We build and service plywood mill machinery. Our customers still lay up birch veneer mostly by hand, so we want a gantry stacker to feed, glue and pile the sheets.

1. We will build ten lines a year.
2. Sheets are 2560 x 1300 x 1.5 mm and weigh 3.4 kg. They travel with the long side across the line.
3. Face and back veneers must come off two stacks untouched by hand. One operator feeds core veneer by hand from a third stack.
4. Lay 12 sheets a minute, in any order of face, core and back.
5. Spread 150 g/m² of glue on the top of each sheet as it passes, and none on a panel's top face. Whatever catches glue must stand daily washing with water.
6. Pile the sheets squarely, with their rear edges within 10 mm of each other.
7. Stacks and finished pile weigh up to 2.5 t each. Forklifts bring and fetch them outside the guarded area. The top sheet must stay at working height as a stack shrinks or the pile grows.
8. Everything, fully run out, must fit on 20 m along the line by 18 m across, under a clear height of 4.2 m.
9. The hall supplies 400 V three-phase, for at most 38 kW installed, and air at 6 bar.
10. Nobody may reach moving loads unnoticed. Every workplace needs an emergency stop.
11. The hall is dusty. Wearing parts must be replaceable without dismantling the frame.
12. Our works saws, cuts, folds, bends, welds, turns, mills and paints. Foundries, forges, extruders, moulders, platers and dealers in drives, hydraulics and controls are within reach. Steel and aluminium stock comes in inch sizes.

---

Twelve sheets a minute is one every 5 s. A sheet weighs only 3.4 kg but is 2.56 m long and limp, while a stack weighs 2.5 t. So I have fast, light axes above and slow, strong ones on the floor.

**Getting three streams into one**

Core must pass while face sheets wait their turn. Feeding everything onto one level belt would make each station block the next. I put the face stations on two belt ramps, sloping 5° down onto the level line. At its low end a ramp's belts clear the level belts by 58 mm, enough for a core sheet to run beneath.

The level belts run at 1950 mm. The operator stands on a deck at 860 mm and pushes core in at 1090 mm above his feet. Two air cylinders then swing four wheels down and press the sheet on the belts.

Each of the seven conveyors has nine belts, 125 wide and 290 apart, sliding on sheet steel decks. Stretched 0.4%, a belt pulls 150 N a strand, so nine load a shaft with 2.7 kN. On end bearings alone, 3220 apart, a 38.1 mm shaft would bend 54 mm (5WL³/384EI). Two more bearings between the belts cure that. The tail roll is a 114.3 mm tube and bends 1.4 mm, so it needs only its ends. The 1.1 kW gearmotor turns at 200 rpm, which gives 1.2 m/s. Sliding belts and sheets need about 5 N·m of its 52; the rest is for quick starts. The infeed's pinch wheels press right over its tail roll, so they add only rolling friction.

**Fetching a face sheet**

A frame of cups could carry the whole sheet flat, but it would be over 2 m long and heavy to accelerate. I lift only the leading end and drag the sheet 3030 mm across. Six cups on a 1010 mm bar do it. A sheet needs 3.4 kg x 6 m/s² = 20 N plus about 17 N of friction. I count on 240 N of suction at 250 mbar, which drags with roughly half that.

Veneer stacks are wavy, so each cup sits on a sprung stem with 150 mm of float. The raised cups hang 131 mm over the stack and the head's stroke is 250, so a pick uses 119.

The head hangs on a belt axis. With its rotor it acts like about 47 kg, so 6 m/s² takes 280 N; the 3 kW servo gives 880 N continuously. At 3 m/s the pulley, 320 mm a turn, asks 2810 rpm of a 3000 rpm motor through 5:1. Crossing takes 1.5 s each way, and with two hoist strokes and the valves a cycle is about 4.1 s. If a head overruns, the servo has 100 mm to stop it. After that a 310 J shock absorber takes its 210 J, but not if the servo still pushes: 2200 N over the 50 mm stroke add 110 J, which is 10 too much. A larger absorber must be chosen.

The axis beam is an aluminium extrusion with the belt's return strand inside. It is the only tooled piece: three beams a line make thirty a year, which carries a die. A fabricated box would need long machined rail seats.

**Glue and pile**

A roller spreader would give an even film but must be fed and cleaned as a machine of its own. I choose a stainless pipe with 160 holes of 1.5 mm. 150 g/m² x 2.53 m x 1.2 m/s is 27 kg/min, or 23 l/min at 1.2 kg/l. A three-way valve returns the glue to the tank between sheets and for a top face. The tray beneath falls toward its drain, and nine blades that lift out carry the sheet over it.

A glued sheet simply dropped off the belts would land anywhere. A fork with eight tines, on a shorter axis of the same extrusion, carries it out over the pile and draws back, while four fixed strippers hold its rear edge.

**Lifting and moving 2.5 t**

Mast lifts would stand where the heads, sheets and carts pass. Scissor lifts stay under the load. Their tables travel from 500 to 1880 mm. The worst point is the bottom: about 30.4 kN with table, arms and pallet, x 2.18 m / 0.43 m of lever, is 77 kN for each of two 80 mm cylinders. That is 153 bar of the 180 available. The inner arm, 152.4 x 50.8 x 7.94 in S355, then sees about 195 MPa just above the tube that the cylinders push. Because they push the inner arms only, a lower roller can bear upward with 6.7 kN, so bars close the tracks: 6.7 kN x 901 mm / 4 / 12,290 mm³ is 123 MPa.

The heads pick at 2260 mm, but a lift on the floor raises the last sheet only to 1978. The two side lifts therefore stand on 321 mm plinths.

Rail carts bring the pallets. Each straddles the lowered table with 29 mm free on each side, and the table lifts the pallet off the cart's teeth. The cart's long tubes see about 45 MPa. A 1.1 kW motor moves it at 0.3 m/s.

**Frame and making**

Four portals of 152.4 mm square tube carry the conveyors, the glue pipe and the belt axes. The long beams span 4700 mm, and 5 kN spread on one bends it 2.5 mm. At ten lines a year I saw tube, laser-cut plate and weld, with tapped flats where portals, girders and beams bolt together. Drive shafts are sawn from ground shafting; short shafts, pins and lift bosses are turned. Bushes' seats in the arms are bored after welding, because welding pulls them out of round.

Gearmotors sit on plain shafts with shrink discs, so the shafts need no keyways. Cables run in a trough along the right side to plug-in connectors, drawn as three, and energy chains feed heads and carts.

**Putting it up and keeping it running**

Portals first, then girders, the fork's axis and glue tray, conveyors, gearmotors, roof beams, belt axes, lifts and carts, then platforms and cables. The eye over the core stack follows its lift, which is let down past it. Decks are welded to their legs once the girders are bolted, so some paint is made good on site. Belts are drawn in open and spliced, so a new one goes in with its shaft in place. Two chocks, kept on each lift's base, are laid in its tracks for work under a raised table.

**Check against the brief**

Six changes that I ask for aren't in the model below yet, and all of them hold up its release: larger shock absorbers for the heads, sealed bearings in the belt axes, bumpers on the carts, trip bars on the lifts, a new spot for the side console and short rails beside the stair at the pile.

- Ten a year: suits the processes; not costed.
- Sheet size: met; the belts support 2445 of the 2560 mm.
- Faces untouched by hand: laid out for it; whether a head ever drags two sheets is to be tested.
- 12 a minute: the heads' 4.1 s and the fork's 2.3 s fit into 5 s by calculation. The operator's pace is to be tested.
- Glue: the flow is sized; evenness and clean cut-off are to be tested. The tray, blades and pipe are stainless.
- Rear edges within 10 mm: to be tested. The sheet drops 159 mm from the belts to the fork.
- 2.5 t: cylinders, arms, keepers and cart tubes hold by calculation; a load test must confirm the welds. For core the height counts too: 2.5 t is at least 1103 mm of sheets. The cart's teeth hold the pallet at 540 mm, 40 above the lowered table, so a stack of up to 1170 mm passes under the infeed roll's right bearing. With the teeth at 630 mm it would meet the bar under that bearing at 1080, once the belts are tightened. Photo eyes in front of the stack would stop it at 1029 mm by their leads, so one eye looks down on it from the first cross beam. Still, 1170 mm is only 67 more than sheets without gaps need, and wavy veneer lies looser. The pile has 1082 mm between its pallet, on the cart's teeth, and its eye; with glue on two sheets of three, 2.5 t need about 1010 there without gaps. Both heights at 2.5 t must be measured before release.
- Forklift access: met at the three stacks, which stand 480 mm outside their light grid at the front and 415 at the sides, and at the pile. The pile's cart runs out 5300 mm, which puts a full pile 385 mm outside its light grid and the cart's own tubes 210. With 4900 mm the pile would still reach 15 mm inside and the tubes 190 mm near the lowest beam, and the grid could stay broken until the cart is back.
- Top sheet at working height: met; photo eyes step all four lifts. The last sheet can rise to 1978 mm at the front, beside belts at 1950, and to 2299 at the sides for a pick at 2260.
- Space: met, 17.0 x 16.9 m with all carts out, and 3.65 m high at the vacuum hoses.
- Power: met. The motors take 7 x 1.1 + 3 x 3 + 2 x 2.2 + 2 x 4 + 1.5 + 4 x 1.1 = 35.0 kW, and the 24 V supply adds up to 0.5 kW, which makes 35.5. With 1.5 kW motors on the conveyors it would be 38.3 kW, 0.3 too much. The air cylinders are rated at the hall's 6 bar; how much air they use has yet to be added up.
- Guarding: missed as long as the carts lack bumpers and the lifts trip bars. There are fences, five light grids and eight stop buttons: one on each console, one each on the side and rear platforms and three on the fence. The stopping times are to be tested.
- Wearing parts: belts, bearings and cups come off with the frame standing. Against dust the control boxes are IP66 and the blowers have filters, but the belt axes' twelve 6005 bearings are listed without seals and must be ordered sealed.

Some weak spots remain. Each belt pulley passes up to 12 N·m through a set screw, and a conveyor's nine belts share one take-up, so they must be cut as matched sets. The carts have no bumpers or scanners and rely on a held button; each must get pressure-sensitive bumpers at both ends. The front cart's tubes halt 109 mm from the fence, so the bumpers must be shorter than that and the carts slow enough to stop within their give, which is to be tested. At the other end the control box stands out 198 mm past the tubes, and how a bumper gets in front of it is still to be worked out. The lifts have no trip bars and rely on the guarded zone; someone shut in there needs them, under each table's rim. Their fixing and their leads down the moving arms are still to be worked out, and the tables' stopping distance is to be tested. The side console stands between two cart tracks and must move clear of both and of the forklifts, to a spot still to be laid out, with both carts in view. The platforms' rails stand 1.1 m high, as ISO 14122-3 asks, and so does the one between the feeding operator and the stack. At 0.73 m it would be easier to feed over but 0.37 m too low to hold him back; now it stands 10 mm above the sheets, so feeding over it is to be tested. On the platform at the pile, 260 mm of the edge are still open on each side of the stair, wide enough to step off 860 mm above the floor; a short rail of the same height must close each gap. In the 3600 mm rows of rail screws, a few holes may need easing by hand. Large laser-cut sheets must be deburred by hand before paint.

design.py (build123d, millimetres) builds the pieces and their assembly, and ends with product, the parts list, where each made piece names the folder of its shop programs. Part 1 of 6:

FILE: design.py
"""Veneer gantry stacker of a plywood lay-up line.

Two suction heads on belt axes drag face veneers from two lifted stacks onto sloping belts; core veneer is fed by hand
from a third lift, which a rail cart loads. The sheets pass under the glue pipe, and a fork piles them on a fourth lift.
x runs across the line, y along it; zero is on the floor between the front posts.
"""
import math
from collections import defaultdict, namedtuple
from contextlib import contextmanager

from build123d import *


def grid(dx, dy, x=0, y=0):
    """The corners of a rectangle about x, y."""
    return [(x + i * dx / 2, y + j * dy / 2) for i in SIDES for j in SIDES]


def pair(dx, x=0, y=0):
    return [(x + i * dx / 2, y) for i in SIDES]


def row(count, pitch, middle=0):
    return [middle + (k - (count - 1) / 2) * pitch for k in range(count)]


# Materials and finishes
S235, S355, C45 = "mild steel S235", "structural steel S355", "steel C45"
SHAFTING, PIN_STEEL = "hardened shaft steel", "alloy steel 42CrMo4"
ALU, EXTRUDED, STAINLESS, GALVANISED = "aluminium 6061-T6", "aluminium 6063-T6", "stainless steel 304", "galvanised steel DX51D"
BLUE, DARK, GREY, PALE = "#2b83c6 paint", "#43464b paint", "#8f9398 paint", "#c9cccb paint"
YELLOW, GREEN, BLACK, SLATE = "#e6b70f paint", "#3f9a2a paint", "#18191b paint", "#66727a paint"
ZINC, BRIGHT, ANODISED, RUBBER = "zinc steel", "bright steel", "anodised aluminium", "black rubber"

# Directions
RIGHT, LEFT, BACK, FRONT, UP, DOWN = (1, 0, 0), (-1, 0, 0), (0, 1, 0), (0, -1, 0), (0, 0, 1), (0, 0, -1)
SIDES, HAND = (-1, 1), {-1: "left", 1: "right"}
ON, UNDER = (Align.CENTER, Align.CENTER, Align.MIN), (Align.CENTER, Align.CENTER, Align.MAX)

# Stock: sheet and plate, then sections
T2, T3, T5, T6, T8, T10, T13, T16, T19 = 1.9, 3.04, 4.76, 6.35, 7.94, 9.53, 12.7, 15.88, 19.05
TUBE_150 = {"type": "box", "w": 152.4, "h": 152.4, "wall": 6.35, "r": 12}
TUBE_100 = {"type": "box", "w": 101.6, "h": 101.6, "wall": 4.76, "r": 9}
TUBE_75 = {"type": "box", "w": 76.2, "h": 76.2, "wall": 4.76, "r": 8}
TUBE_50 = {"type": "box", "w": 50.8, "h": 50.8, "wall": 4.76, "r": 7}
TAPPED_TUBE = {"type": "box", "w": 50.8, "h": 50.8, "wall": 6.35, "r": 9}  # its wall holds M6 threads
TUBE_50X100 = {"type": "box", "w": 50.8, "h": 101.6, "wall": 4.76, "r": 7}
CLEAR = {5: 5.5, 6: 6.6, 8: 9, 10: 11, 12: 13.5, 14: 15.5, 16: 18}  # clearance holes by thread
PITCH = {5: 0.8, 6: 1, 8: 1.25, 10: 1.5, 12: 1.75, 14: 2, 16: 2, 33: 1.5}
HEXAGON = {6: (10, 4, 5.2), 8: (13, 5.3, 6.8), 10: (16, 6.4, 8.4), 14: (21, 8.8, 12.8), 16: (24, 10, 14.8)}  # flats, head, nut
WASHER_T, WIDE_WASHER_T = 2.5, 4
SUNK_HEAD, SUNK_BY = {10: 22.4, 16: 33.6}, 0.5

# The work
SHEET_L, SHEET_W, SHEET_T = 2560, 1300, 1.5
STATION_Y = (1200, 3700)  # the two suction stations
STACK_X = -3030
TRACK_Y, LAYUP_Y = -910, 10000

# Portals and beams
BEAM = TUBE_150["w"]
POST_X = 1610
PORTAL_Y = (0, 4700, 8200, 9000)
POST_TOP = 2905
FOOT, FOOT_HOLES = (300, 300), grid(240, 240)
WIDE_FLAT, SPLICE_FLAT = {"type": "rect", "w": 254, "h": T19}, {"type": "rect", "w": 139.7, "h": T19}  # tapped M16
CAP, CAP_HOLES = (300, WIDE_FLAT["w"]), grid(240, 196)
CAP_X = POST_X - 50
CROSS_L = 3450
CROSS_Z = POST_TOP + T13 + T19  # underside of the cross beams
SADDLE, SADDLE_HOLES = (260, WIDE_FLAT["w"]), grid(210, 196)
LONG_Z = CROSS_Z + BEAM + T19 + T13  # underside of the long beams
LONG_X, LONG_L = (-1640, 1080), 4900
TIE_X, TIE_L, TIE_TRAY_Y = (-1250, 1540), 1100, 7750  # a cable tray runs beside the right tie beam
GUSSET = 130
GIRDER_TOP = 1500
STRUT_Z = GIRDER_TOP - BEAM / 2
STRUT_TOP = STRUT_Z + TUBE_100["h"] / 2
SPLICE, SPLICE_HOLES = (140, 280), grid(80, 220)
GIRDER_GAP = BEAM / 2 + T19 + T13  # from a post's middle to the girder's tube
GIRDER_L = [far - near - 2 * GIRDER_GAP for near, far in zip(PORTAL_Y, PORTAL_Y[1:])]

# Belt conveyors
SHAFT = {"type": "round", "d": 38.1}  # ground shafting, h6 as sold
SHAFT_FROM, SHAFT_TO = -1650, 1860
ROLL = {"type": "tube", "d": 114.3, "wall": 6.35}
ROLL_R, ROLL_L, ROLL_STUB_L = ROLL["d"] / 2, 2800, 130
BELT_X, BELT_W, BELT_T = row(9, 290), 125, 3
PULLEY_W, PULLEY_RIM, PULLEY_FLANGE = 136, 119.5, 5  # the flanges stay under the belt's face
CROWN, CROWN_EDGE, CROWN_FLAT = 0.5, 11, 46  # it keeps each belt on its track
BELTING = "rubber conveyor belt on light fabric, 125 x 3, 3 N/mm at 1%, cut in matched sets and spliced in place"
PILLOW = "pillow block UCP208-24, shaft 38.1, 49.2 high, bolts 137 apart, with grub screws"
PILLOW_H, PILLOW_FOOT, PILLOW_HOLES = 49.2, (184, 54, 18), pair(137)
BEARING_PAD, MID_BEARING_X = (190, 70), 725
# The tail bearings slide on slotted plates, pushed by jack bolts; the travel is toward slack and toward tight
TAIL_BEARING_X, TAKE_UP, SLIDE_PLATE = 1490, (10, 30), (-125, 105)
JACK_Z, JACK_L = 9, 70
SHEET_EYE_X, SHEET_EYE_AT = 1015, 125  # an eye looks up past the end of each deck, and times its belts
SKEW_EYE_X, EYE_LUG = (-1015, 435), (22, 30)  # two eyes between the first ramp's pulleys hold back a sheet that is fed in askew
DECK_TUBE_H = TUBE_50X100["h"]
DECK_TUBE_L = 2 * POST_X + 70
DECK_W, DECK_GAP = 1350, 100  # half of a deck, and from its edge to a shaft
ARM_REACH = 330  # from a drive shaft to the nearest deck tube
LINE_Z, RAMP_Z = 1890, 2225  # drive shafts of the level and of the sloping conveyors
RAMP_L, RAMP_SLOPE, RAMP_START = 1800, 5, -1000  # RAMP_START: from the station's middle
RAMP_TUBES = (ARM_REACH, 800, 1550)
ON_POST = BEAM / 2 + T16 + PILLOW_H  # a shaft whose bearings sit on a post's face
# tail roll, drive shaft, further deck tubes; a sheet droops 6 mm over the 200 between two conveyors
INFEED = (PORTAL_Y[0] - ON_POST, 1200, (340,))
MAIN = (1400, 3750, (1630, 2520))
MERGE = (3950, 5500, (4180, 4920))
GLUING = (5700, 7950, (5930, 6800))
OUTFEED = (8450, PORTAL_Y[3] + ON_POST, (8680,))
GEARMOTOR = "parallel-shaft gear motor 1.1 kW 400 V, 7.1:1, 200 rpm, 52 N m, brake 20 N m, 1024-pulse encoder, hollow shaft 38.1 with shrink-disc clamp"
GEARBOX_X, GEARBOX_W, MOTOR_DROP, MOTOR_D, MOTOR_L = 1695, 135, 125, 180, 330
TORQUE_PINS = pair(110, y=-150)  # beside and below the shaft
SHRINK = 0.07  # by so much a tightened shrink disc closes its hollow shaft
GRUB_Y = 24
TAB_L = ON_POST - BEAM / 2 + TORQUE_PINS[1][0]
BUFFER_STUD = 28
BUFFER_L = 50

# Pinch beam, hold-down wheels and front guard
WHEEL_BEAM = {"type": "box", "w": 152.4, "h": 101.6, "wall": 7.94, "r": 12}
PINCH_L, PINCH_Y, PINCH_Z, PINCH_LEVER, PINCH_SWING = 2700, -15, 2075, 110, 21.8
PINCH_WHEEL_X, PINCH_WHEEL_DROP = [BELT_X[k] for k in (1, 2, 6, 7)], 10
PINCH_BEARING_X = POST_X - BEAM / 2 - 35
CASTOR = "pressure wheel 125 x 36 with polyurethane tread, on ball bearings in a rigid fork"
CASTOR_D, CASTOR_AXLE, CASTOR_T, CASTOR_HOLES = 125, 87.5, 2.5, grid(80, 60)
NIP_CYLINDER = "ISO air cylinder 50 x 50 with rear eye, rod eye and two reed switches, 1178 N at 6 bar"
NIP_CLOSED, NIP_EYE_W, NIP_STANDOFF = 284, 21, 40
HOLD_DOWN_Y = 6650
HOLD_DOWN_Z = LINE_Z + ROLL_R + BELT_T + SHEET_T + CASTOR_D / 2 + CASTOR_AXLE
TRAIL, TRAIL_DROP, TRAIL_BOSS_D, TRAIL_BUSH_D, TRAIL_SWING = 200, 50, 34, 18, (-0.42, 31)  # each wheel trails on an arm, whose weight presses it down with 25 N
GUARD, GUARD_Z = (3120, 500), 2640
GUARD_HOLES, GUARD_HINGES = ([(s * (GUARD[0] - 19) / 2, z) for z in row(2, 320)] for s in SIDES)  # bolted shut on the left, hinged on the right
MESH_FRAME, MESH_WIRE, MESH_PITCH = 19, 3, (30, 100)
EYE_ROD, EYE_BEND = {"type": "round", "d": 15.875}, 35
EYE_PATH = [(0, 0), (440, 0), (440, 400)]
STACK_EYE_X, EYE_Z, EYE_RISE = 600, 3000, 90  # it looks down on the core stack, and the front guard swings open beneath it
EYE_X = POST_X - 55

# Belt axes; y counts from the station's middle and z from the pulleys' axis
BeltAxis = namedtuple("BeltAxis", "middle centres braking beam rail block belt")  # braking: from a limit switch to the shock absorber
HEAD_AXIS = BeltAxis(-590, 4000, 100, "Axis beam", "Profile rail", "Rail block", "Timing belt")
FORK_AXIS = BeltAxis(0, 2150, 30, "Fork beam", "Fork rail", "Fork rail block", "Fork belt")
AXIS_Z, BEAM_SHORT, RAIL_SHORT = 2875, 160, 320  # beam and rails are so much shorter than the pulleys' centres
AXIS_HALF, AXIS_TOP, AXIS_BOTTOM = 62.5, 63.5, -35
AXIS_FLANK = [(AXIS_HALF, AXIS_BOTTOM), *[(AXIS_HALF - dy, z + dz) for z in (5, 30) for dy, dz in ((0, -4), (2, -3), (2, 3), (0, 4))],
              (AXIS_HALF, AXIS_TOP - 3), (AXIS_HALF - 3, AXIS_TOP)]
AXIS_SECTION = {"type": "polygon", "outline": AXIS_FLANK + [(-y, z) for y, z in AXIS_FLANK[::-1]],
                "holes": [[(y0, z0), (y1, z0), (y1, z1), (y0, z1)] for y0, y1, z0, z1 in ((-29, 29, -27, 56), (36, 55, -21, 49.5), (-55, -36, -21, 49.5))]}
AXIS_SCREW_Y = 45.5
HOUSING = {"type": "box", "w": 152.4, "h": 152.4, "wall": 12.7, "r": 0}
HOUSING_L, HOUSING_BORE_AT, HOUSING_TOP, HOUSING_HALF = 260, 150, HOUSING["w"] / 2, 74  # the two bearing faces are milled
HOUSING_SCREWS, COVER_HOLES, SERVO_HOLES = grid(34, 2 * AXIS_SCREW_Y, 36), grid(54, 54), grid(100, 100)
HANGER_HOLES = grid(240, 2 * AXIS_SCREW_Y)
HANGER_L = LONG_Z - AXIS_Z - AXIS_TOP - T13
RAIL, FORK_RAIL = (f"profile rail and carriage 25, standard, {axis.centres - RAIL_SHORT} long, two blocks, 26.5 kN" for axis in (HEAD_AXIS, FORK_AXIS))
RAIL_Y, RAIL_SCREW_PITCH = 51, 120  # every second hole of the 60 pitch takes a screw; the others are capped and not drawn
BLOCK_X, BLOCK_H, BLOCK_HOLES = 125, 40, grid(35, 35)
TOOTHED_R, TOOTHED_W, TOOTHED_T, PULLEY_TEETH = 50, 50, 2.75, 32  # AT10
PULLEY_SEAT, PULLEY_SPAN = 30, 2 * (HOUSING_HALF - 12) - 0.3  # two bearings 6005, with 0.3 of end float
SERVO = "servo gear motor 3 kW 400 V, 3000 rpm, 9.5 N m, absolute encoder, brake 12 N m, planetary gearbox 5:1 with clamp hub"
SERVO_RATIO, SERVO_GEAR_L, SERVO_L = 5, 150, 270
# A head at 3 m/s carries 210 J with its rotor: the servo brakes it in 95 mm, and a shock absorber takes it if that fails
SHOCK = "hydraulic shock absorber M33 x 1.5, stroke 50, 310 J, with lock nut"
SHOCK_BAR, SHOCK_BAR_L, SHOCK_BOLTS = {"type": "rect", "w": 50.8, "h": 44.45}, 120, row(2, 84)
SHOCK_AT, SHOCK_REACH, SHOCK_Z = 65, 55, -HOUSING_TOP - SHOCK_BAR["h"] / 2  # its block behind, and its button before the housing's mouth
STRIKER, STRIKER_L, STRIKER_SCREWS = {"type": "rect", "w": 31.75, "h": 25.4}, 60, row(2, 30)
SWITCH_Z = -17.5  # 3 mm above the blocks
JACK_BAR, JACK_BAR_L, JACK_AT, JACK_SCREW_Z, JACK_SCREW_L = {"type": "rect", "w": 25.4, "h": 19.05}, 120, 22, 7, 40
# Carriage and head
CARRIAGE_X, CARRIAGE_HALF = (100, -100), 167
CARRIAGE_Z = AXIS_BOTTOM - BLOCK_H - T13
STRIKER_X = row(2, 2 * CARRIAGE_HALF - STRIKER_L)
CARRIAGE_HOLES = [(x + dx, y + dy) for x, y in grid(2 * BLOCK_X, 2 * RAIL_Y) for dx, dy in BLOCK_HOLES]
STRIKER_HOLES = [(x + dx, 0) for x in STRIKER_X for dx in STRIKER_SCREWS]
ANCHOR_BAR, ANCHOR_L, ANCHOR_HOLES = {"type": "rect", "w": 76.2, "h": 22.225}, 160, grid(130, 63) + grid(40, 63)
HOIST = "compact air cylinder 50 x 260 with extended rod, two throttles and two reed switches, 1178 N at 6 bar"
HOIST_Y, HOIST_L, HOIST_STROKE, HOIST_HOLES = -150, 305, 250, grid(46.5, 46.5)
HOIST_SPARE, DAMPER_D, DAMPER_L = 5, 40, 25  # rings on the guide rods end both strokes before the piston meets its caps
ROD_LOCK_L, ROD_LOCK_SINK = 90, 17
GUIDE, GUIDE_Y, BALL_BUSH_L = {"type": "round", "d": 19.05}, (-250, 150), 88.9
BALL_BUSH = "flanged twin linear ball bush 19.05 x 44.45 x 88.9, two self-aligning segmental bushes of 2090 N each, with wipers"
BALL_BUSH_D, BALL_BUSH_FLANGE = 44.45, (60.3, 60.3)
GUIDE_L = HOIST_STROKE + T13 + BALL_BUSH_L + 2 * DAMPER_L
BUSH_HOLES = grid(BALL_BUSH_D, BALL_BUSH_D)
HEAD_Z = CARRIAGE_Z - BALL_BUSH_L - DAMPER_L - T13  # top of the cup bar
CUP_BAR, CUP_BAR_L, CUP_BAR_X = {"type": "rect", "w": 44.45, "h": 25.4}, 1010, 190
CUP_Y, CUP_BAR_SCREWS = row(6, 190), row(3, 190)
CUP = "bellows suction cup 60 mm, 1.5 folds, silicone, G1/4 male, 95 N"
G14, G14_PITCH, G14_L = 13.16, 1.337, 9.5
STEM, STEM_L, FLOAT = {"type": "tube", "d": 19.05, "wall": 3.7}, 221, 150
SLEEVE_D, SLEEVE_FLANGE = 24, 3
CUP_R, CUP_H = 30, 49
CUP_Z = HEAD_Z + SLEEVE_FLANGE - STEM_L - WASHER_T - CUP_H
SPRING_L = STEM_L - SLEEVE_FLANGE - CUP_BAR["h"]
SPRING_WIRE, SPRING_D, SPRING_FREE, SPRING_COILS = 1.7, 27.8, 215, 20
MANIFOLD_X, MANIFOLD_H, MANIFOLD_HOLES = 95, 35, [(0, -100), (0, 100)]
TOW_X, TOW_W, TOW_HOLES, TOW_Z = 45, 90, pair(50, 90, -265), 95
CHAIN_Y, TRAY_X, TRAY_W, TRAY_L, TRAY_Z = -590, -490, 100, 1800, -165
LEVEL_EYE_X, EYE_STEM_L = -2200, 110  # it looks down on the stack and steps the lift
# The lay-up fork runs on a third belt axis, turned over under the outfeed. It goes out with each sheet at the belts' speed
# and draws back from under it, while the strippers hold the sheet's rear edge square over the pile
FORK_Y, FORK_Z, FORK_STROKE, FORK_STANDS = 8145, 1627, 1320, (7500, PORTAL_Y[2])
FORK_BAR, FORK_BAR_L, FORK_BAR_HOLES = {"type": "box", "w": 101.6, "h": 76.2, "wall": 4.76, "r": 0}, 2380, grid(66, 220)
TINE, TINE_L, TINE_X = {"type": "box", "w": 25.4, "h": 38.1, "wall": 3.175, "r": 0}, 1800, row(8, 330)
FORK_TOP, PILE_H = FORK_Z - CARRIAGE_Z + FORK_BAR["h"], 340
STRIPPER_X, STRIPPER_Y, STRIPPER_RISE = row(4, 660), LAYUP_Y - SHEET_W / 2 - 2, 40

# Vacuum plant on the right long beam; y counts from the shelf's middle
SHELF, SHELF_Y, SHELF_Z = (310, 2100), 2150, LONG_Z + 22
PLANT_X = LONG_X[1] - (BEAM + SHELF[0]) / 2
BLOWER_Y, BLOWER_D, BLOWER_H, BLOWER_HOLES = 225, 290, 170, grid(225, 100, y=150)
FILTER_Y, FILTER_H, FILTER_HOLES = 900, 100, pair(200)
VALVE_Y, VALVE_H, VALVE_HOLES = 760, 70, [(0, -65), (0, 65)]
# Cable ducts on the beams
DUCT_L, DUCT_FIXINGS, DUCT_ENTRIES, LID_SCREWS = 2280, row(2, 1640), row(3, 560), row(2, 2000)
WIDE_DUCT, SLIM_DUCT, ENTRY_D, LID_GAP = (95, 60), (60, 36), 40, 3
DUCT_Y, DUCT_Z = row(2, DUCT_L, 2490), (LONG_Z + 70, LONG_Z + 92)

# Scissor lifts; x and y count from a lift's middle
LIFT_PLATE, LIFT_SIDE_Y = (2500, 970), 455
LIFT_ANCHORS = [(x, y) for x in (-1140, 460, 1155) for y in row(2, 400)]  # M16 floor anchors, close to the keepers' posts
TRACK_BAR, TRACK_L, TRACK_X = {"type": "rect", "w": 50.8, "h": 50.8}, 850, 716
# The cylinders push the inner arms only, so a roller can bear on its keeper with 6.7 kN: 120 MPa in the bar
KEEPER, KEEPER_HOLES = {"type": "rect", "w": 50.8, "h": 38.1}, pair(TRACK_L + TRACK_BAR["w"])
CHOCK_L, CHOCK_AT = 560, (-430, 385)  # for work under a raised table, a chock is laid in each track ahead of its roller
ROLLER_D = 100
KEEPER_H = TRACK_BAR["h"] + ROLLER_D + 1
PIVOT_X, PIVOT_Z = -1100, T10 + TRACK_BAR["h"] + ROLLER_D / 2
SCISSOR = {"type": "box", "w": 152.4, "h": 50.8, "wall": 7.94, "r": 12}
SCISSOR_L, SCISSOR_END = 2200, 55  # between its end pins, and beyond them
BOSS_L, BOSS_D, BUSH_D, BUSH_L, PIN_D, PLAY = 60, 50, 39, 50, 35, 0.5
SHIM_T = 1.5
STUB_HALF = BOSS_L / 2 + PLAY + SHIM_T  # on a stub pin, a shim ring on each side of the eye takes its thrust
PIN_HEAD_D, PIN_HEAD_H, PIN_FLAT, PIN_STOP = 50, 6, 19, (12, 30)  # a stop beside the head's flat keeps a pin from turning in its fork
INNER_Y, ARM_GAP = 285, 30  # the gap leaves room for fingers, to EN 1570-1
OUTER_Y = INNER_Y + SCISSOR["h"] + ARM_GAP
FORK_PLAY = 2  # on each side of an eye in a welded fork, and before its pin's circlip
PIN_GRIP = BOSS_L + 2 * FORK_PLAY + 2 * T16
TABLE_RANGE = (500, 1880)  # the table's top above the lift's base
# The side lifts stand on plinths, so that a stack's last sheet rises to the ramps' height
PLINTH, PLINTH_X, PLINTH_FOOT = {"type": "box", "w": 101.6, "h": 304.8, "wall": 4.76, "r": 9}, row(4, 740, -10), (200, 250)
PLINTH_H = PLINTH["h"] + T16
WEB_L, WEB_H = 1370, (70, 35)  # webs carry the cylinders' thrust back to the arms' pivots
LIFT_AT = {"front lift": (0, TRACK_Y), "side lift 1": (STACK_X, STATION_Y[0]), "side lift 2": (STACK_X, STATION_Y[1]), "lay-up lift": (0, LAYUP_Y)}
LIFT_BASE = {lift: PLINTH_H if x else 0 for lift, (x, _) in LIFT_AT.items()}
TABLE_Z = {"front lift": 1630, "side lift 1": 1550, "side lift 2": 1550, "lay-up lift": 1280}
# Their cylinders
RAM = "hydraulic cylinder 80/45 x 500, eyes with PTFE-lined bushes for 35 mm pins, 180 bar, with hose-burst valve and position sensor"
RAM_Y, RAM_FOOT, RAM_CLOSED, RAM_STROKE = 150, 1420, 760, 500
THRUST_TUBE = {"type": "box", "w": BEAM, "h": BEAM, "wall": 9.525, "r": 15}
RAM_HEAD, THRUST_TUBE_AT, TIE_AT = (700, 150), 570, 160  # along and above an arm
POWER_UNITS = ((-700, 780), (-700, 7400))

# Control boxes: width, height and depth
LOCAL_BOX, CART_BOX, BOX_WALL, DOOR_LIP = (600, 700, 250), (420, 500, 210), 1.5, 18
BOX_HOLES = grid(340, 260)
GLAND_X, GLAND_Z, EARTH_STUD = {LOCAL_BOX: row(7, 45), CART_BOX: row(3, 90)}, 110, (-150, -205)
# Rail carts; x and y count from a cart's middle, and its open end is toward -x
CART_X = {"front lift": 4100, "side lift 1": 0, "side lift 2": 0, "lay-up lift": 0}  # from its lift
GAUGE = 1104
STOP_BAR, STOP_D, STOP_L = {"type": "rect", "w": 50.8, "h": 38.1}, 40, 60  # its buffer passes between a wheel's flanges; two stop a full cart at full speed
CART_TRAVEL = {"front lift": 4100, "side lift 1": 4100, "side lift 2": 4100, "lay-up lift": 5300}
FLOOR_RAIL, FLOOR_RAIL_FROM, FLOOR_RAIL_L, SHORT_RAIL_L = {"type": "rect", "w": 38.1, "h": 25.4}, -1230, 3150, 880
RAIL_ANCHOR_PITCH = 580  # M10 countersunk screws in floor sleeves, their heads under the tread
CART_WHEEL_D, CART_FLANGE_D, CART_TREAD_W, FLANGE_FLARE = 200, 224, 42, 2  # flanged wheels on one rail guide, plain ones run on the other
WHEEL_HUB_D, WHEEL_HUB_L, WHEEL_PRESS = 70, 20, 0.05  # pressed on so tight, a driven wheel holds 3000 N m where 250 are asked
AXLE_X, AXLE_Z = (-1020, 1640), FLOOR_RAIL["h"] + CART_WHEEL_D / 2
CHORD, CHORD_X = {"type": "box", "w": 76.2, "h": 152.4, "wall": 6.35, "r": 10}, (-1450, 1900)
CHORD_Z = AXLE_Z + PILLOW_H + T16 + TUBE_75["h"]  # its underside
CHORD_TOP = CHORD_Z + CHORD["h"]
TOOTH_PITCH = 510  # the pallets' bearers stand on the teeth
TOOTH, TOOTH_X, CART_TOP, HORN_TOP = {"type": "box", "w": 177.8, "h": 76.2, "wall": 4.76, "r": 8}, row(5, TOOTH_PITCH, 70), 540, 830  # so low, a full core stack passes under the infeed roll's bearing
CART_CROSS_X, CART_BEARING_Y = row(2, 420, AXLE_X[1]), 470
CART_MOTOR = "bevel gear motor 1.1 kW 400 V, 50:1, 29 rpm, 340 N m, brake 10 N m, encoder, hollow shaft 38.1 with shrink-disc clamp, torque arm with rubber bush"
CART_MOTOR_Y, CART_MOTOR_W, CART_MOTOR_H = -130, 150, 520
TORQUE_EYE, TORQUE_EYE_W = (-132, 185), 36  # 2.2 kN at the peak torque, on a bolt in a fork
BACK_X, BACK_TOP, CART_BOX_Y, CART_BOX_Z = CART_CROSS_X[1] + 13, 1000, -290, 600
HANDLE, HANDLE_BEND, HANDLE_PATH = {"type": "tube", "d": 31.75, "wall": 2}, 65, [(-500, 0), (-500, 110), (500, 110), (500, 0)]
MAST_X, MAST_TOP, BRACE_RISE = 1430, 1500, 300
FLOOR_TRAY_X, FLOOR_TRAY_Y, WHEEL_GUARD = -500, -675, (760, 250)
# Two switches on the cart pass 4 mm over a cam at each end: the first slows it to 50 mm/s, both stop it 5 short of the buffers
CAM, CAM_L, CART_SWITCH_X, CART_SHORT = {"type": "rect", "w": 50.8, "h": 50.8}, 400, (1400, 1745), 5
CART_SWITCH_Y, CART_SWITCH_Z = (GAUGE + CHORD["w"]) / 2 + T5 + T10, CAM["h"] + 24

# Glue station at the third portal
GLUE_FRAME_Y, GLUE_FRAME_Z = 7550, 2670
GLUE_PIPE, GLUE_PIPE_L, GLUE_PIPE_Z = {"type": "tube", "d": 60.325, "wall": 3.9}, 2760, 2150
GLUE_PITCH = 15.8
GLUE_HOLES, GLUE_HOLE_D = row(160, GLUE_PITCH), 1.5  # 23 l/min at 0.8 bar lay 150 g/m2 at 1.2 m/s
GLUE_HANGER_X = row(2, 2680)
# A valve on the pipe's end turns the glue back to the tank between sheets and for a top face, and sucks the pipe's pressure off
GLUE_VALVE = "three-way glue valve DN20 with suck-back, air operated, solenoid 24 V, butt-weld outlet 60.3 and two hose tails"
GLUE_VALVE_L, GLUE_PORTS, GLUE_PORT_L = 110, (30, 80), 70
GLUE_TRAY_W, GLUE_TRAY_DEPTHS, GLUE_TRAY_L, GLUE_TRAY_Z = 200, (60, 102), 2800, 1915  # its rim is level, and its floor falls to the drain
GLUE_TRAY_FALL = math.degrees(math.atan((GLUE_TRAY_DEPTHS[1] - GLUE_TRAY_DEPTHS[0]) / GLUE_TRAY_L))
TRAY_EAR, TRAY_EAR_DROP, BLADE_SLOT = (126, 80), 20, (T3 + 0.4, 20)
GLUE_DRAIN, GLUE_TANK, TANK_HOLES, TANK_FOOT = (1350, -30), (700, 7500), grid(660, 660), 11
DRAIN = {"type": "tube", "d": 50.8, "wall": 2}
BRIDGE_X, BRIDGE_L = row(9, 18 * GLUE_PITCH), 360  # blades between the glue beads carry the sheet over the tray
PILE_EYE_Z, PILE_BRACKET_Z = 1720, 2030  # it steps the lay-up lift down, and keeps the pile under the fork

# Cable trough, local box and railing on the right side
TROUGH, TROUGH_X, TROUGH_Z = (460, 95), 1935, 1420
TROUGH_Y, TROUGH_ENTRIES, TROUGH_ENTRY_X = row(4, DUCT_L, 4540), row(6, 380), 170
TROUGH_FIXINGS = [(x, z) for x in row(2, 390) for z in DUCT_FIXINGS]
RISER_X, RISER_Y, RISER_SCREWS = 1715, 5130, row(2, 1200)
RISER_OPENINGS, FLOOR_ENTRY_Z, CONNECTOR_Z = row(3, 130, RISER_Y), 60, 300
CONNECTOR_CUT, CONNECTOR_HOLES = (35, 112), grid(35, 130)  # the panel cut-out of a size 24 bulkhead housing
LOOM_ENTRY_D = 70  # the gantry's cables fill less than half of its grommet
PROP_Y, EARTH_Z = 6360, 150
LOCAL_BOX_Y, LOCAL_BOX_Z, UPRIGHT_X, UPRIGHT_TOP = 1925, 2155, 1672, 2340
GRAB_PATH, POST_GRAB_Z = [(-170, 0), (-170, 300), (170, 300), (170, 0)], 2300
HANDRAIL, KNEE_RAIL, RAIL_BEND = {"type": "tube", "d": 38.1, "wall": 3.2}, {"type": "tube", "d": 25.4, "wall": 2}, 80
RAILING_X, RAILING_Y, RAILING, RAILING_KNEE = 1655, 6240, (2480, 1240), 790
BALUSTER_Y = row(3, 620)

# Platforms: middle, then length, width and height of the deck
FRONT_DECK_AT, FRONT_DECK = (-30, -2300), (2760, 1300, 860)
SIDE_DECK_AT, SIDE_DECK = (-4612, 2450), (1395, 1000, 1200)  # a screen shuts its end, out of reach of the heads
REAR_DECK_AT, REAR_DECK = (-3590, 5750), (3440, *SIDE_DECK[1:])
REAR_STAIR_X, REAR_HOOP_X, REAR_FENCE = 1290, 710, [(x, 440) for x in (-1610, -590, 430, 780)]
FAR_DECK_AT, FAR_DECK = (2690, 11420), (SIDE_DECK[0], *FRONT_DECK[1:])
DECK_RAIL = {"type": "box", "w": 50.8, "h": 152.4, "wall": 3.2, "r": 5}
GRATING_W, GRATING_T, GRATING_PITCH, GRATING_INSET = 682, 30, (44, 44), 15
LEG_INSET, LEG_FOOT, LEG_FOOT_OFFSET = 95, (150, 90), 30
TOE_H, TOE_INSET = 140, 7
HOOP_FOOT, KNEE_Z = 170, 750  # from a hoop's feet up to the deck, and to its knee rail
END_HOOP, FRONT_HOOP, LOW_HOOP, PANEL_HOOP = (1230, 1251), (1770, 1251), (2700, 1251), (1360, 1251)  # 1.1 m above the deck
NARROW_HOOP, WING_HOOP, WING_AT, WING_GAP = (930, 1251), (430, 1440), (1705, 10800), 150  # the wing shuts the fence beside the far platform
# Stairs: height, treads and going
SHORT_STAIR, LONG_STAIR = (FRONT_DECK[2], 4, 205), (SIDE_DECK[2], 6, 260)
STRINGER, STRINGER_DROP = {"type": "box", "w": 152.4, "h": 38.1, "wall": 3.2, "r": 5}, 50
STAIR_RAIL, STAIR_BEND = {"type": "tube", "d": 34.925, "wall": 3.2}, 70
TREAD, FRONT_STAIR_X = (200, 730), 945
# Consoles
DESK, DESK_SLOPE, DESK_HOLES = (480, 400, 150), 12, grid(120, 120)
CONSOLE_POST_L, CONSOLE_FOOT, CONSOLE_BOLTS = 1000, (330, 330), grid(266, 266)
BUTTONS = [(x, y) for x in row(4, 60, 70) for y in (-10, 50)] + [(x, -110) for x in row(3, 110, -40)] + [(-150, -10)]
STOP_BUTTON, PEDAL_AT = (-120, 140), (-1200, 0)
DESK_RAIL_Y, DESK_IO_X, DESK_TERMINALS_X = 135, 60, -110
DESK_RAIL_HOLES = [(x, DESK_RAIL_Y) for x, _ in BOX_HOLES[::2]]

# Fence: each run as the places of its posts
FENCE_POST, FENCE_H, SHORT_POST_H, SHORT_POST_AT = TAPPED_TUBE, 1550, 950, (-5250, -190)
FENCE_RUNS = [[(-1480, -205), (20, -205), (1520, -205), (2130, -205)],
              [(1550, -1820), (2160, -1820)],
              [(-1570, -1820), (-1570, -1210), (-2180, -1210), (-2790, -1210), (-2790, -190), (-4290, -190), (-4900, -190)],
              [(-4900, -190), SHORT_POST_AT],
              [(-2790, -190), (-2790, 420)],
              [(1850, 9200), (2870, 9200), (3890, 9200)]]
LEFT_FENCE = [*[(x, WING_AT[1]) for x in (1350, 740, -280, -1780)], *[(-1780, y) for y in (10190, 8690, 7670, 6650, 5150)],
              *[(x, 5150) for x in (-2800, -3820, -5320)]]  # behind the pile and along the left side
STOP_STATION_RUNS, BEAM_SLOT = (1, 2, 5), (100, 1000)  # the slot lets a light grid's beams through the far panel
PANEL_H, PANEL_Z, PANEL_SCREWS, FENCE_MESH, STATION_DROP = 1380, 820, row(2, 1000), (40, 125), 30
COLUMN, COLUMN_H, GRID_Z = (100, 75), 1200, 650  # GRID_Z: the middle beam, above the column's foot
# Each light grid as x, and y of its sender and of its receiver: the front track, the right side, the lay-up track and the two side tracks.
STAIR_CLEAR = (TREAD[1] + COLUMN[1]) / 2 + STRINGER["h"] + STAIR_RAIL["d"] + 1
LIGHT_GRIDS = [(2335, -1860, -120), (2530, -120, 8950), (3630, 8980, 10830),
               (-5430, -164, SIDE_DECK_AT[1] - STAIR_CLEAR), (-5430, SIDE_DECK_AT[1] + STAIR_CLEAR, 5040)]

# Pallets and veneer
PALLET, PALLET_BEARER = (2540, 1180), {"type": "box", "w": 76.2, "h": 88.9, "wall": 3.2, "r": 5}
PALLET_H = PALLET_BEARER["h"] + 2 * T5
BUNDLE_H, BUNDLE_WAVE = 48, (0, 10, 2, 12, 0, 14, 4, 16, 0)  # a bundle of 32 sheets, and how its face waves
FACE_STACK_H, FED_SHEET_AT, SHEET_RUN, GLUING_RUN = 610, (80, -690), 1500, 2800
CORE_VENEER, FACE_VENEER = "#d9a85a wood", "#e8d6a4 wood"

# Cables and hoses: diameter and finish
MOTOR_CABLE, SIGNAL_CABLE, AIR_LINE, OIL_HOSE = (13, "black plastic"), (6, "black plastic"), (10, "#2a62b8 plastic"), (19, RUBBER)
WIRES = (2.5, "#7a4a22 plastic"), (2.5, "#2a62b8 plastic")
PHASES, PILOT_LINE = [(3, f"{colour} plastic") for colour in ("#7a4a22", "black", "#8d9092")], (4, AIR_LINE[1])
EARTH_WIRE, BUNDLE = (5, "#7fae2e plastic"), (17, "black plastic")  # a bundle holds the air tubes of a cylinder and its lock, and a sensor cable
VACUUM_HOSE, GLUE_HOSE, ENERGY_CHAIN = (50, "#c2a988 plastic"), (32, "#c2a988 plastic"), (56, "black plastic")


def at(x=0, y=0, z=0, up=UP, along=None):
    """A place whose own z points along up, and whose own x points along along."""
    return Plane((x, y, z), x_dir=along or (BACK if abs(up[0]) > 0.99 else RIGHT), z_dir=up).location


def section(stock):
    """The cross-section of a stock bar, tube or extrusion."""
    kind, wall = stock["type"], stock.get("wall")
    with BuildSketch() as cut:
        if kind in ("round", "tube"):
            Circle(stock["d"] / 2)
            if wall:
                Circle(stock["d"] / 2 - wall, mode=Mode.SUBTRACT)
        elif kind == "box" and not stock["r"]:
            Rectangle(stock["w"], stock["h"])
            Rectangle(stock["w"] - 2 * wall, stock["h"] - 2 * wall, mode=Mode.SUBTRACT)
        elif kind == "box":
            RectangleRounded(stock["w"], stock["h"], stock["r"])
            RectangleRounded(stock["w"] - 2 * wall, stock["h"] - 2 * wall, stock["r"] - wall, mode=Mode.SUBTRACT)
        elif kind == "rect":
            Rectangle(stock["w"], stock["h"])
        else:
            Polygon(*stock["outline"], align=None)
            for void in stock["holes"]:
                Polygon(*void, align=None, mode=Mode.SUBTRACT)
    return cut.sketch


def sawn(stock, length, mitres=(0, 0), holes=()):
    """A length of stock along z. mitres lean its ends along x; a hole is (mouth, outward direction, diameter, depth)."""
    spare = 200 if any(mitres) else 0
    with BuildPart() as bar:
        extrude(Pos(0, 0, -spare) * section(stock), amount=length + 2 * spare, dir=UP)
        if spare:
            for z, mitre, keep in zip((0, length), mitres, (Keep.TOP, Keep.BOTTOM)):
                split(bisect_by=Plane((0, 0, z), z_dir=(-math.tan(math.radians(mitre)), 0, 1)), keep=keep)
        for d, depth in sorted({hole[2:] for hole in holes}):
            with Locations(*[at(*hole[0], hole[1]) for hole in holes if hole[2:] == (d, depth)]):
                Cylinder(d / 2, depth, align=UNDER, mode=Mode.SUBTRACT)
    return bar.part


def vented(stock, length):
    """A tube that welding shuts at both ends."""
    return sawn(stock, length, holes=[((0, -stock["h"] / 2, length / 2), FRONT, 8, stock["wall"] + 1)])  # vent


def countersunk_bar(stock, length, places, d):
    """A flat bar for countersunk screws to ISO 10642, whose heads end just under its face."""
    with BuildPart() as bar:
        add(sawn(stock, length))
        with Locations(*[at(0, stock["h"] / 2, z, BACK) for z in places]):
            CounterSinkHole(CLEAR[d] / 2, SUNK_HEAD[d] / 2 + SUNK_BY, counter_sink_angle=90)
    return bar.part


def plate(outline, thickness, holes=None, corner=5):
    """A flat piece on z = 0. outline is (length, width) or its corners; holes maps a diameter to its centres."""
    with BuildPart() as flat:
        with BuildSketch() as blank:
            if len(outline) == 2:
                Rectangle(*outline)
            else:
                Polygon(*outline, align=None)
            if corner:
                fillet(blank.vertices(), corner)
            for d, centres in (holes or {}).items():
                with Locations(*centres):
                    Circle(d / 2, mode=Mode.SUBTRACT)
        extrude(amount=thickness, dir=UP)
    return flat.part


def folded(line, thickness, length, holes=()):
    """Sheet folded to a section: line is the middle of the metal, the folds run along z with an inner radius of 1.5 thicknesses."""
    with BuildPart() as sheet:
        with BuildSketch():
            with BuildLine():
                FilletPolyline(*line, radius=2 * thickness)
            trace(line_width=thickness)
        extrude(amount=length, dir=UP)
        for mouth, outward, d in holes:
            with Locations(at(*mouth, outward)):
                Cylinder(d / 2, 3 * thickness, mode=Mode.SUBTRACT)
    return sheet.part


def turned(outline):
    """A round piece about z, from its half section as (radius, z)."""
    with BuildPart() as piece:
        with BuildSketch(Plane.XZ):
            Polygon(*outline, align=None)
        revolve(axis=Axis.Z)
    return piece.part


def ring(outside, bore, length, edge=0):
    with BuildPart() as sleeve:
        Cylinder(outside / 2, length, align=ON)
        Cylinder(bore / 2, length, align=ON, mode=Mode.SUBTRACT)
        if edge:
            chamfer(sleeve.edges().filter_by(GeomType.CIRCLE), edge)
    return sleeve.part


def bent(stock, corners, radius):
    """A tube bent in the xy plane through its corners."""
    with BuildPart() as tube:
        with BuildLine() as path:
            FilletPolyline(*corners, radius=radius)
        start = Plane((*corners[0], 0), x_dir=UP, z_dir=Vector(corners[1]) - Vector(corners[0]))
        sweep(start * section(stock), path.wire())
    return tube.part


def make_bolt(d, length):
    flats, head, _ = HEXAGON[d]
    with BuildPart() as bolt:
        with BuildSketch():
            RegularPolygon(flats / 2, 6, major_radius=False)
        extrude(amount=head)
        Cylinder(d / 2, length, align=UNDER)
    return bolt.part


def make_screw(d, length):
    head, key = {5: (8.5, 4), 6: (10, 5), 8: (13, 6), 10: (16, 8)}[d]
    with BuildPart() as screw:
        Cylinder(head / 2, d, align=ON)
        Cylinder(d / 2, length, align=UNDER)
        with BuildSketch(Plane.XY.offset(d)):
            RegularPolygon(key / 2, 6, major_radius=False)
        extrude(amount=-0.55 * d, mode=Mode.SUBTRACT)
    return screw.part


def make_countersunk_screw(d, length):
    head = SUNK_HEAD[d] / 2
    with BuildPart() as screw:
        add(turned([(0, -length), (d / 2, -length), (d / 2, d / 2 - head), (head, 0), (0, 0)]))
        with BuildSketch():
            RegularPolygon(0.3125 * d, 6, major_radius=False)
        extrude(amount=-0.3 * d, mode=Mode.SUBTRACT)
    return screw.part


def make_nut(d):
    flats, _, height = HEXAGON[d]
    with BuildPart() as nut:
        with BuildSketch():
            RegularPolygon(flats / 2, 6, major_radius=False)
            Circle(d / 2, mode=Mode.SUBTRACT)
        extrude(amount=height)
    return nut.part


def make_lock_nut():
    with BuildPart() as nut:
        add(make_nut(10))
        add(ring(14.5, 10, 11.4))
    return nut.part


def make_wide_washer():
    return ring(23, 8.4, WIDE_WASHER_T)


def made(folder, material, finish, **more):
    return {"folder": folder, "material": material, "finish": finish, **more}


def bought(name, material, finish, grams, **more):
    return {"bought": name, "material": material, "finish": finish, "grams": grams, **more}


def thread(d, start, end, male=False, pitch=None):
    return {"male": male, "d": d, "pitch": pitch or PITCH[d], "from": start, "to": end}


def tapped(d, centres, z0, z1):
    return [thread(d, (*centre, z0), (*centre, z1)) for centre in centres]


def make_post():
    return sawn(TUBE_150, POST_TOP - T16, holes=[((0, BEAM / 2, 60), BACK, 8, 10)])  # vent


def make_foot_plate():
    return plate(FOOT, T16, {20: FOOT_HOLES}, 12)  # M16 floor anchors


def make_post_cap():
    return plate(CAP, T13, {CLEAR[16]: CAP_HOLES}, 12)


def make_gusset():
    return plate([(0, 0), (GUSSET - 10, 0), (GUSSET - 10, 20), (20, GUSSET + 50), (0, GUSSET + 50)], T10, {44: [(45, 55)]}, 0)


def tapped_flat(stock, length, spots):
    """spots: (along, across) from its middle."""
    return sawn(stock, length, holes=[((across, T19 / 2, length / 2 + along), BACK, 16, T19) for along, across in spots])


def make_splice_pad():
    return tapped_flat(SPLICE_FLAT, SPLICE[1], [spot[::-1] for spot in SPLICE_HOLES])


def make_girder_end():
    return plate((BEAM + 20, SPLICE[1]), T13, {CLEAR[16]: SPLICE_HOLES, 30: [(0, 0)]})


def make_front_girder():
    return sawn(TUBE_150, GIRDER_L[0])


def make_middle_girder():
    return sawn(TUBE_150, GIRDER_L[1])


def make_rear_girder():
    return sawn(TUBE_150, GIRDER_L[2])


def make_portal_strut():
    return vented(TUBE_100, 2 * POST_X - BEAM)


def make_cross_beam():
    return vented(TUBE_150, CROSS_L)


def make_long_beam():
    return vented(TUBE_150, LONG_L)


def make_tie_beam():
    return vented(TUBE_150, TIE_L)


def make_beam_cap():
    return plate((BEAM - 4, BEAM - 4), T3, corner=10)


def make_beam_flange():
    return tapped_flat(WIDE_FLAT, CAP[0], CAP_HOLES)


def make_saddle():
    return tapped_flat(WIDE_FLAT, SADDLE[0], SADDLE_HOLES)


def make_beam_shoe():
    return plate(SADDLE, T13, {CLEAR[16]: SADDLE_HOLES}, 12)


def ramp_point(along, above=0):
    """y from the drive shaft, and z, of a point on a sloping conveyor."""
    c, s = math.cos(math.radians(RAMP_SLOPE)), math.sin(math.radians(RAMP_SLOPE))
    return along * c + above * s, RAMP_Z - along * s + above * c


def stand_height(shaft_z):
    return shaft_z - PILLOW_H - T16 - GIRDER_TOP


def make_line_stand():
    return sawn(TUBE_50, stand_height(LINE_Z))


def make_head_stand():
    return sawn(TUBE_50, stand_height(RAMP_Z))


def make_nose_stand():
    return sawn(TUBE_50, stand_height(ramp_point(RAMP_L)[1]))


def make_deck_leg():
    return sawn(TUBE_50, LINE_Z - PILLOW_H - GIRDER_TOP)


def ramp_leg(k):
    return sawn(TUBE_50, ramp_point(RAMP_TUBES[k], -PILLOW_H)[1] - GIRDER_TOP, (0, -RAMP_SLOPE))


def make_high_ramp_leg():
    return ramp_leg(0)


def make_middle_ramp_leg():
    return ramp_leg(1)


def make_low_ramp_leg():
    return ramp_leg(2)


def make_bearing_pad():
    return plate(BEARING_PAD, T16, {14: PILLOW_HOLES, 16: [(0, 0)]})


def make_slide_plate():
    (outer, inner), half, tongue = SLIDE_PLATE, BEARING_PAD[1] / 2, ON_POST - BEAM / 2
    reach = POST_X - TAIL_BEARING_X + half
    with BuildPart() as slide:
        add(plate([(outer, -half), (inner, -half), (inner, half), (tongue, half), (tongue, reach), (-tongue, reach), (-tongue, half), (outer, half)], T16))
        with BuildSketch():
            with Locations(*[(x + (TAKE_UP[0] - TAKE_UP[1]) / 2, 0) for x, _ in PILLOW_HOLES]):
                SlotCenterToCenter(sum(TAKE_UP), 16)
        extrude(amount=T16, mode=Mode.SUBTRACT)
    return slide.part


def make_clamp_bar():
    return plate((PILLOW_FOOT[0], 46), T16, {14: PILLOW_HOLES})


def make_take_up_lug():
    return plate([(-25, -T16), (25, -T16), (25, 25), (-25, 25)], T13, {10: [(0, JACK_Z)]}, 3)


def make_bearing_arm():
    return plate([(-95, -35), (ARM_REACH + 35, -60), (ARM_REACH + 35, 60), (-95, 35)], T16, {14: PILLOW_HOLES})


def make_deck_tube():
    return sawn(TUBE_50X100, DECK_TUBE_L)


def deck(centres):
    return plate((centres - 2 * DECK_GAP, DECK_W), T3)


def make_infeed_deck():
    return deck(INFEED[1] - INFEED[0])


def make_main_deck():
    return deck(MAIN[1] - MAIN[0])


def make_merge_deck():
    return deck(MERGE[1] - MERGE[0])


def make_gluing_deck():
    return deck(GLUING[1] - GLUING[0])


def make_outfeed_deck():
    return deck(OUTFEED[1] - OUTFEED[0])


def make_ramp_deck():
    return deck(RAMP_L)


def flat_belt(centres):
    """Drawn as tensioned: it is spliced 0.4% shorter than its way, for 150 N a strand."""
    with BuildPart() as belt:
        with BuildSketch(Plane.XZ):
            SlotCenterToCenter(centres, 2 * (ROLL_R + BELT_T))
            SlotCenterToCenter(centres, 2 * ROLL_R, mode=Mode.SUBTRACT)
        extrude(amount=BELT_W / 2, both=True)
    return belt.part


def make_infeed_belt():
    return flat_belt(INFEED[1] - INFEED[0])


def make_main_belt():
    return flat_belt(MAIN[1] - MAIN[0])


def make_merge_belt():
    return flat_belt(MERGE[1] - MERGE[0])


def make_gluing_belt():
    return flat_belt(GLUING[1] - GLUING[0])


def make_outfeed_belt():
    return flat_belt(OUTFEED[1] - OUTFEED[0])


def make_ramp_belt():
    return flat_belt(RAMP_L)


def make_drive_shaft():
    return sawn(SHAFT, SHAFT_TO - SHAFT_FROM)

def make_belt_pulley():
    bore, rim, hub = SHAFT["d"] / 2 + 0.02, PULLEY_RIM / 2, 35
    half = [(rim, 0), (rim, PULLEY_FLANGE), (ROLL_R - CROWN, PULLEY_FLANGE), (ROLL_R - CROWN, CROWN_EDGE), (ROLL_R, (PULLEY_W - CROWN_FLAT) / 2)]
    with BuildPart() as pulley:
        with BuildSketch(Plane.XZ):
            Polygon((bore + 1, 0), *half, *[(r, PULLEY_W - z) for r, z in half[::-1]], (hub, PULLEY_W), (hub, PULLEY_W + 19), (hub - 1, PULLEY_W + 20),
                    (bore + 1, PULLEY_W + 20), (bore, PULLEY_W + 19), (bore, 1), align=None)
        revolve(axis=Axis.Z)
        with Locations(at(0, 0, PULLEY_W + 10, RIGHT)):
            Cylinder(5, hub, align=ON, mode=Mode.SUBTRACT)  # M10 set screw
    return pulley.part


def make_set_screw(d, length):
    with BuildPart() as screw:
        Cylinder(d / 2, length, align=UNDER)
        chamfer(screw.edges().sort_by(Axis.Z)[0], 0.6)
        with BuildSketch():
            RegularPolygon(d / 4, 6, major_radius=False)
        extrude(amount=-0.4 * length, mode=Mode.SUBTRACT)
    return screw.part


def make_roll_tube():
    return sawn(ROLL, ROLL_L)


def make_roll_stub():
    plug, journal, end = ROLL_R - ROLL["wall"] - 0.2, SHAFT["d"] / 2, ROLL_STUB_L
    return turned([(0, -25), (plug - 1, -25), (plug, -24), (plug, 0), (ROLL_R - 3, 0), (ROLL_R - 3, 8), (24, 8), (24, 50),
                   (journal, 55), (journal, end - 1), (journal - 1, end), (0, end)])


def make_pillow_block():
    length, width, foot = PILLOW_FOOT
    with BuildPart() as housing:
        Box(length, width, foot, align=ON)
        with BuildSketch(Plane.XZ):
            with Locations((0, PILLOW_H)):
                Circle(48)
            Polygon((-52, foot), (52, foot), (48, PILLOW_H), (-48, PILLOW_H), align=None)
            with Locations((0, PILLOW_H)):
                Circle(26.55, mode=Mode.SUBTRACT)
        extrude(amount=18, both=True)
        with BuildSketch():
            with Locations(*PILLOW_HOLES):
                SlotOverall(21, 17)
        extrude(amount=foot, mode=Mode.SUBTRACT)
    return housing.part


def make_pillow_block_inner_ring():
    with BuildPart() as inner:
        with Locations(at(0, 5.5, PILLOW_H, BACK)):
            Cylinder(26.5, 49)
            Cylinder(SHAFT["d"] / 2, 49, mode=Mode.SUBTRACT)
        with Locations((0, GRUB_Y, PILLOW_H)):
            Cylinder(4, 30, align=ON, mode=Mode.SUBTRACT)
    return inner.part


def make_gearmotor():
    with BuildPart() as unit:
        with BuildSketch():
            with Locations((0, -65)):
                RectangleRounded(165, 300, 40)
        extrude(amount=GEARBOX_W)
        chamfer(unit.edges().group_by(Axis.Z)[-1], 10)
        with Locations((0, -MOTOR_DROP, GEARBOX_W)):
            Cylinder(80, 30, align=ON)
        with BuildSketch(Plane.XY.offset(GEARBOX_W + 30)):
            with Locations((0, -MOTOR_DROP)):
                Circle(MOTOR_D / 2 - 12)
                with PolarLocations(MOTOR_D / 2 - 8, 20):
                    Rectangle(16, 5)  # cooling fins
        extrude(amount=180)
        with BuildSketch(Plane.XY.offset(GEARBOX_W + 210)):
            with Locations((0, -MOTOR_DROP)):
                RectangleRounded(MOTOR_D, MOTOR_D, 65)  # cowl over fan, brake and encoder
        extrude(amount=MOTOR_L - 210)
        chamfer(unit.edges().group_by(Axis.Z)[-1], 22)
        with Locations((0, -MOTOR_DROP, GEARBOX_W + MOTOR_L)):
            with GridLocations(16, 0, 6, 1):
                Box(8, 84, 8, mode=Mode.SUBTRACT)  # air inlet
        with Locations((-MOTOR_D / 2 - 10, -MOTOR_DROP, GEARBOX_W + 120)):
            Box(56, 105, 125)  # terminal box
        Cylinder(28.05, GEARBOX_W, align=ON, mode=Mode.SUBTRACT)
        with Locations(*TORQUE_PINS):
            Cylinder(5, 30, align=ON, mode=Mode.SUBTRACT)
    return unit.part


def hollow_shaft(length):
    """Its shrink disc squeezes it on the plain shaft, and holds 1000 N m."""
    bore, tight, end = SHAFT["d"] / 2, (SHAFT["d"] - SHRINK) / 2, length + 25
    with BuildPart() as sleeve:
        add(turned([(bore, -8), (34, -8), (34, -1), (28, -1), (28, length + 1), (42, length + 1), (42, end), (tight, end), (tight, length + 1), (bore, length - 9)]))
        with BuildSketch(Plane.XY.offset(end)):
            with PolarLocations(33, 8):
                RegularPolygon(5, 6, major_radius=False)
        extrude(amount=4)
    return sleeve.part


def make_gearmotor_output():
    return hollow_shaft(GEARBOX_W)


def make_torque_buffer():
    with BuildPart() as buffer:
        Cylinder(35, BUFFER_L, align=ON)
        with Locations((0, 0, BUFFER_L / 2)):
            Cylinder(5, BUFFER_L + 2 * BUFFER_STUD)
    return buffer.part


def make_torque_tab():
    return plate([(-TAB_L, -30), (30, -30), (30, 30), (-TAB_L, 30)], T10, {CLEAR[10]: [(0, 0)]})


def make_pinch_beam():
    spots = [(dx - PINCH_WHEEL_DROP, WHEEL_BEAM["h"] / 2, PINCH_L / 2 + x + dz) for x in PINCH_WHEEL_X for dx, dz in CASTOR_HOLES]
    return sawn(WHEEL_BEAM, PINCH_L, holes=[(spot, BACK, 8, 12) for spot in spots])


def make_hold_down_beam():
    return sawn(WHEEL_BEAM, DECK_TUBE_L)


def make_hold_down_leg():
    return sawn(TUBE_50, HOLD_DOWN_Z + T16 / 2 + TRAIL_DROP - GIRDER_TOP)


def make_hold_down_lug():
    return plate([(-26, -26), (26, -26), (45, TRAIL_DROP), (-45, TRAIL_DROP)], T10, {16.4: [(0, 0)]}, 3)


def make_trailing_arm():
    root, half = TRAIL_BOSS_D / 2, NIP_EYE_W / 2 - 1
    side = [(root, half), (root + 20, half), (TRAIL - 75, 50), (TRAIL + 75, 50)]
    return plate([(x, -y) for x, y in side] + side[::-1], T16, {8: [(TRAIL + x, y) for x, y in CASTOR_HOLES]}, 2)


def make_trailing_boss():
    return ring(TRAIL_BOSS_D, TRAIL_BUSH_D, NIP_EYE_W, 0.5)


def make_trailing_bush():
    return ring(TRAIL_BUSH_D, 16.02, 20)


def make_pinch_lever():
    outline = [(-52, -78), (52, -78), (PINCH_LEVER + 26, -22), (PINCH_LEVER + 26, 22), (52, 78), (-52, 78)]
    return plate(outline, T10, {38.5: [(0, 0)], 16.4: [(PINCH_LEVER, 0)]}, 10)


def make_pinch_stub():
    journal, end = SHAFT["d"] / 2, PINCH_BEARING_X + 32 - PINCH_L / 2 - T10
    return turned([(0, -T10), (18, -T10), (19, 1 - T10), (19, 0), (24, 0), (24, end - 75), (journal, end - 70), (journal, end - 1), (journal - 1, end), (0, end)])


def make_nip_pin():
    groove = NIP_STANDOFF + NIP_EYE_W + 0.4  # DIN 471 for 16
    return turned([(0, -T10), (7.5, -T10), (8, 0.5 - T10), (8, 0), (12, 0), (12, NIP_STANDOFF), (7.98, NIP_STANDOFF), (7.98, groove), (7.6, groove),
                   (7.6, groove + 1.1), (7.98, groove + 1.1), (7.98, groove + 4), (7, groove + 5), (0, groove + 5)])


def make_circlip(groove, outside, thickness):
    with BuildPart() as clip:
        with BuildSketch():
            Circle(outside / 2)
            Circle(groove / 2, mode=Mode.SUBTRACT)
            with Locations((groove / 2, 0)):
                Rectangle(groove, groove / 6, mode=Mode.SUBTRACT)
        extrude(amount=thickness)
    return clip.part


def make_nip_lug():
    foot, root = STRUT_TOP - PINCH_Z + NIP_CLOSED, -PINCH_Y - PINCH_LEVER
    return plate([(root - 40, foot), (root + 40, foot), (30, -30), (30, 28), (-90, 28)], T10, {16.4: [(0, 0)]}, 3)


def make_nip_cylinder():
    with BuildPart() as barrel:
        with BuildSketch(Plane.XY.offset(27)):
            RectangleRounded(65, 65, 7)
        extrude(amount=156)
        with Locations((0, 0, 183)):
            Cylinder(20, 27, align=ON)
        with BuildSketch(Plane.YZ):
            Circle(15)
            Rectangle(28, 27, align=(Align.CENTER, Align.MIN))
            Circle(8.02, mode=Mode.SUBTRACT)
        extrude(amount=NIP_EYE_W / 2, both=True)
        with Locations((0, 0, 60)):
            Cylinder(25, 90, align=ON, mode=Mode.SUBTRACT)
            Cylinder(10.1, 160, align=ON, mode=Mode.SUBTRACT)
    return barrel.part


def make_nip_cylinder_rod():
    with BuildPart() as rod:
        with Locations((0, 0, 60.1)):
            Cylinder(24.9, 39.8, align=ON)
            Cylinder(10, NIP_CLOSED - 72, align=ON)
        with Locations(at(0, 0, NIP_CLOSED, RIGHT)):
            Cylinder(19, NIP_EYE_W)
            Cylinder(8.02, NIP_EYE_W, mode=Mode.SUBTRACT)
    return rod.part


def make_castor_bracket():
    with BuildPart() as bracket:
        with BuildSketch():
            RectangleRounded(100, 85, 8)
            with Locations(*CASTOR_HOLES):
                Circle(4.5, mode=Mode.SUBTRACT)
        extrude(amount=CASTOR_T)
        for s in SIDES:
            with BuildSketch(Plane.XZ.offset(s * 20)):
                Polygon((-28, 1), (28, 1), (15, CASTOR_AXLE), (-15, CASTOR_AXLE), align=None)
                with Locations((0, CASTOR_AXLE)):
                    Circle(15)
            extrude(amount=CASTOR_T / 2, both=True)
        with Locations(at(0, 0, CASTOR_AXLE, BACK)):
            Cylinder(5, 54)
    return bracket.part


def make_castor_wheel():
    with BuildPart() as wheel:
        with Locations(at(0, 0, CASTOR_AXLE, BACK)):
            Cylinder(CASTOR_D / 2, 36)
            fillet(wheel.edges().filter_by(GeomType.CIRCLE), 7)
            with Locations((0, 0, -18), (0, 0, 18)):
                Cylinder(46, 12, mode=Mode.SUBTRACT)
            Cylinder(14, 37)
            Cylinder(5.05, 37, mode=Mode.SUBTRACT)
    return wheel.part


def mesh(width, height, pitch, wire, depth):
    """Welded mesh or grating about the origin, on z = 0."""
    nx, ny = round(width / pitch[0]), round(height / pitch[1])
    dx, dy = (width - wire) / nx, (height - wire) / ny
    openings = [Wire.make_rect(dx - wire, dy - wire, Plane((x, y, 0))) for x in row(nx, dx) for y in row(ny, dy)]
    return Solid.extrude(Face(Wire.make_rect(width, height), openings), (0, 0, depth))


def make_front_guard():
    width, height = GUARD
    bay, wires = (width - MESH_FRAME) / 4, mesh(width - 2 * MESH_FRAME + 8, height - 2 * MESH_FRAME + 8, MESH_PITCH, MESH_WIRE, MESH_WIRE)
    with BuildPart() as guard:
        with BuildSketch():
            Rectangle(width, height)
            with GridLocations(bay, 0, 4, 1):
                Rectangle(bay - MESH_FRAME, height - 2 * MESH_FRAME, mode=Mode.SUBTRACT)
            with Locations(*GUARD_HOLES):
                Circle(CLEAR[8] / 2, mode=Mode.SUBTRACT)
        extrude(amount=MESH_FRAME)
        add(Pos(0, 0, 8) * wires)
    return guard.part


def make_guard_pad():
    return plate((40, 80), T13, {8: [(0, 0)]})


def make_guard_hinge():
    with BuildPart() as hinge:  # drawn shut and in one
        Box(MESH_FRAME + 4, 80, T13, align=ON)
        with Locations((30, 0)):
            Box(50, 80, 5, align=ON)
        with Locations(at(20, 0, 11, BACK)):
            Cylinder(10, 90)
    return hinge.part


def make_bracket_pad():
    return plate((40, 80), T10, {EYE_ROD["d"] + 0.3: [(0, 0)]})


def make_photo_eye_bracket():
    return bent(EYE_ROD, EYE_PATH, EYE_BEND)


def make_photo_eye():
    with BuildPart() as sensor:
        with Locations((0, -20, 0)):
            Box(36, 70, 80)
        fillet(sensor.edges().filter_by(Axis.Z), 4)
        Cylinder(EYE_ROD["d"] / 2, 80, mode=Mode.SUBTRACT)
    return sensor.part


def make_axis_hanger():
    return sawn(TUBE_150, HANGER_L)


def make_hanger_foot():
    return plate((330, 200), T13, {CLEAR[10]: HANGER_HOLES, 20: [(0, 0)]}, 20)


def carriage_ends(axis):
    """Where the carriage's middle is as a striker meets its shock absorber."""
    return row(2, axis.centres - 2 * (HOUSING_BORE_AT + SHOCK_REACH + CARRIAGE_HALF), axis.middle)
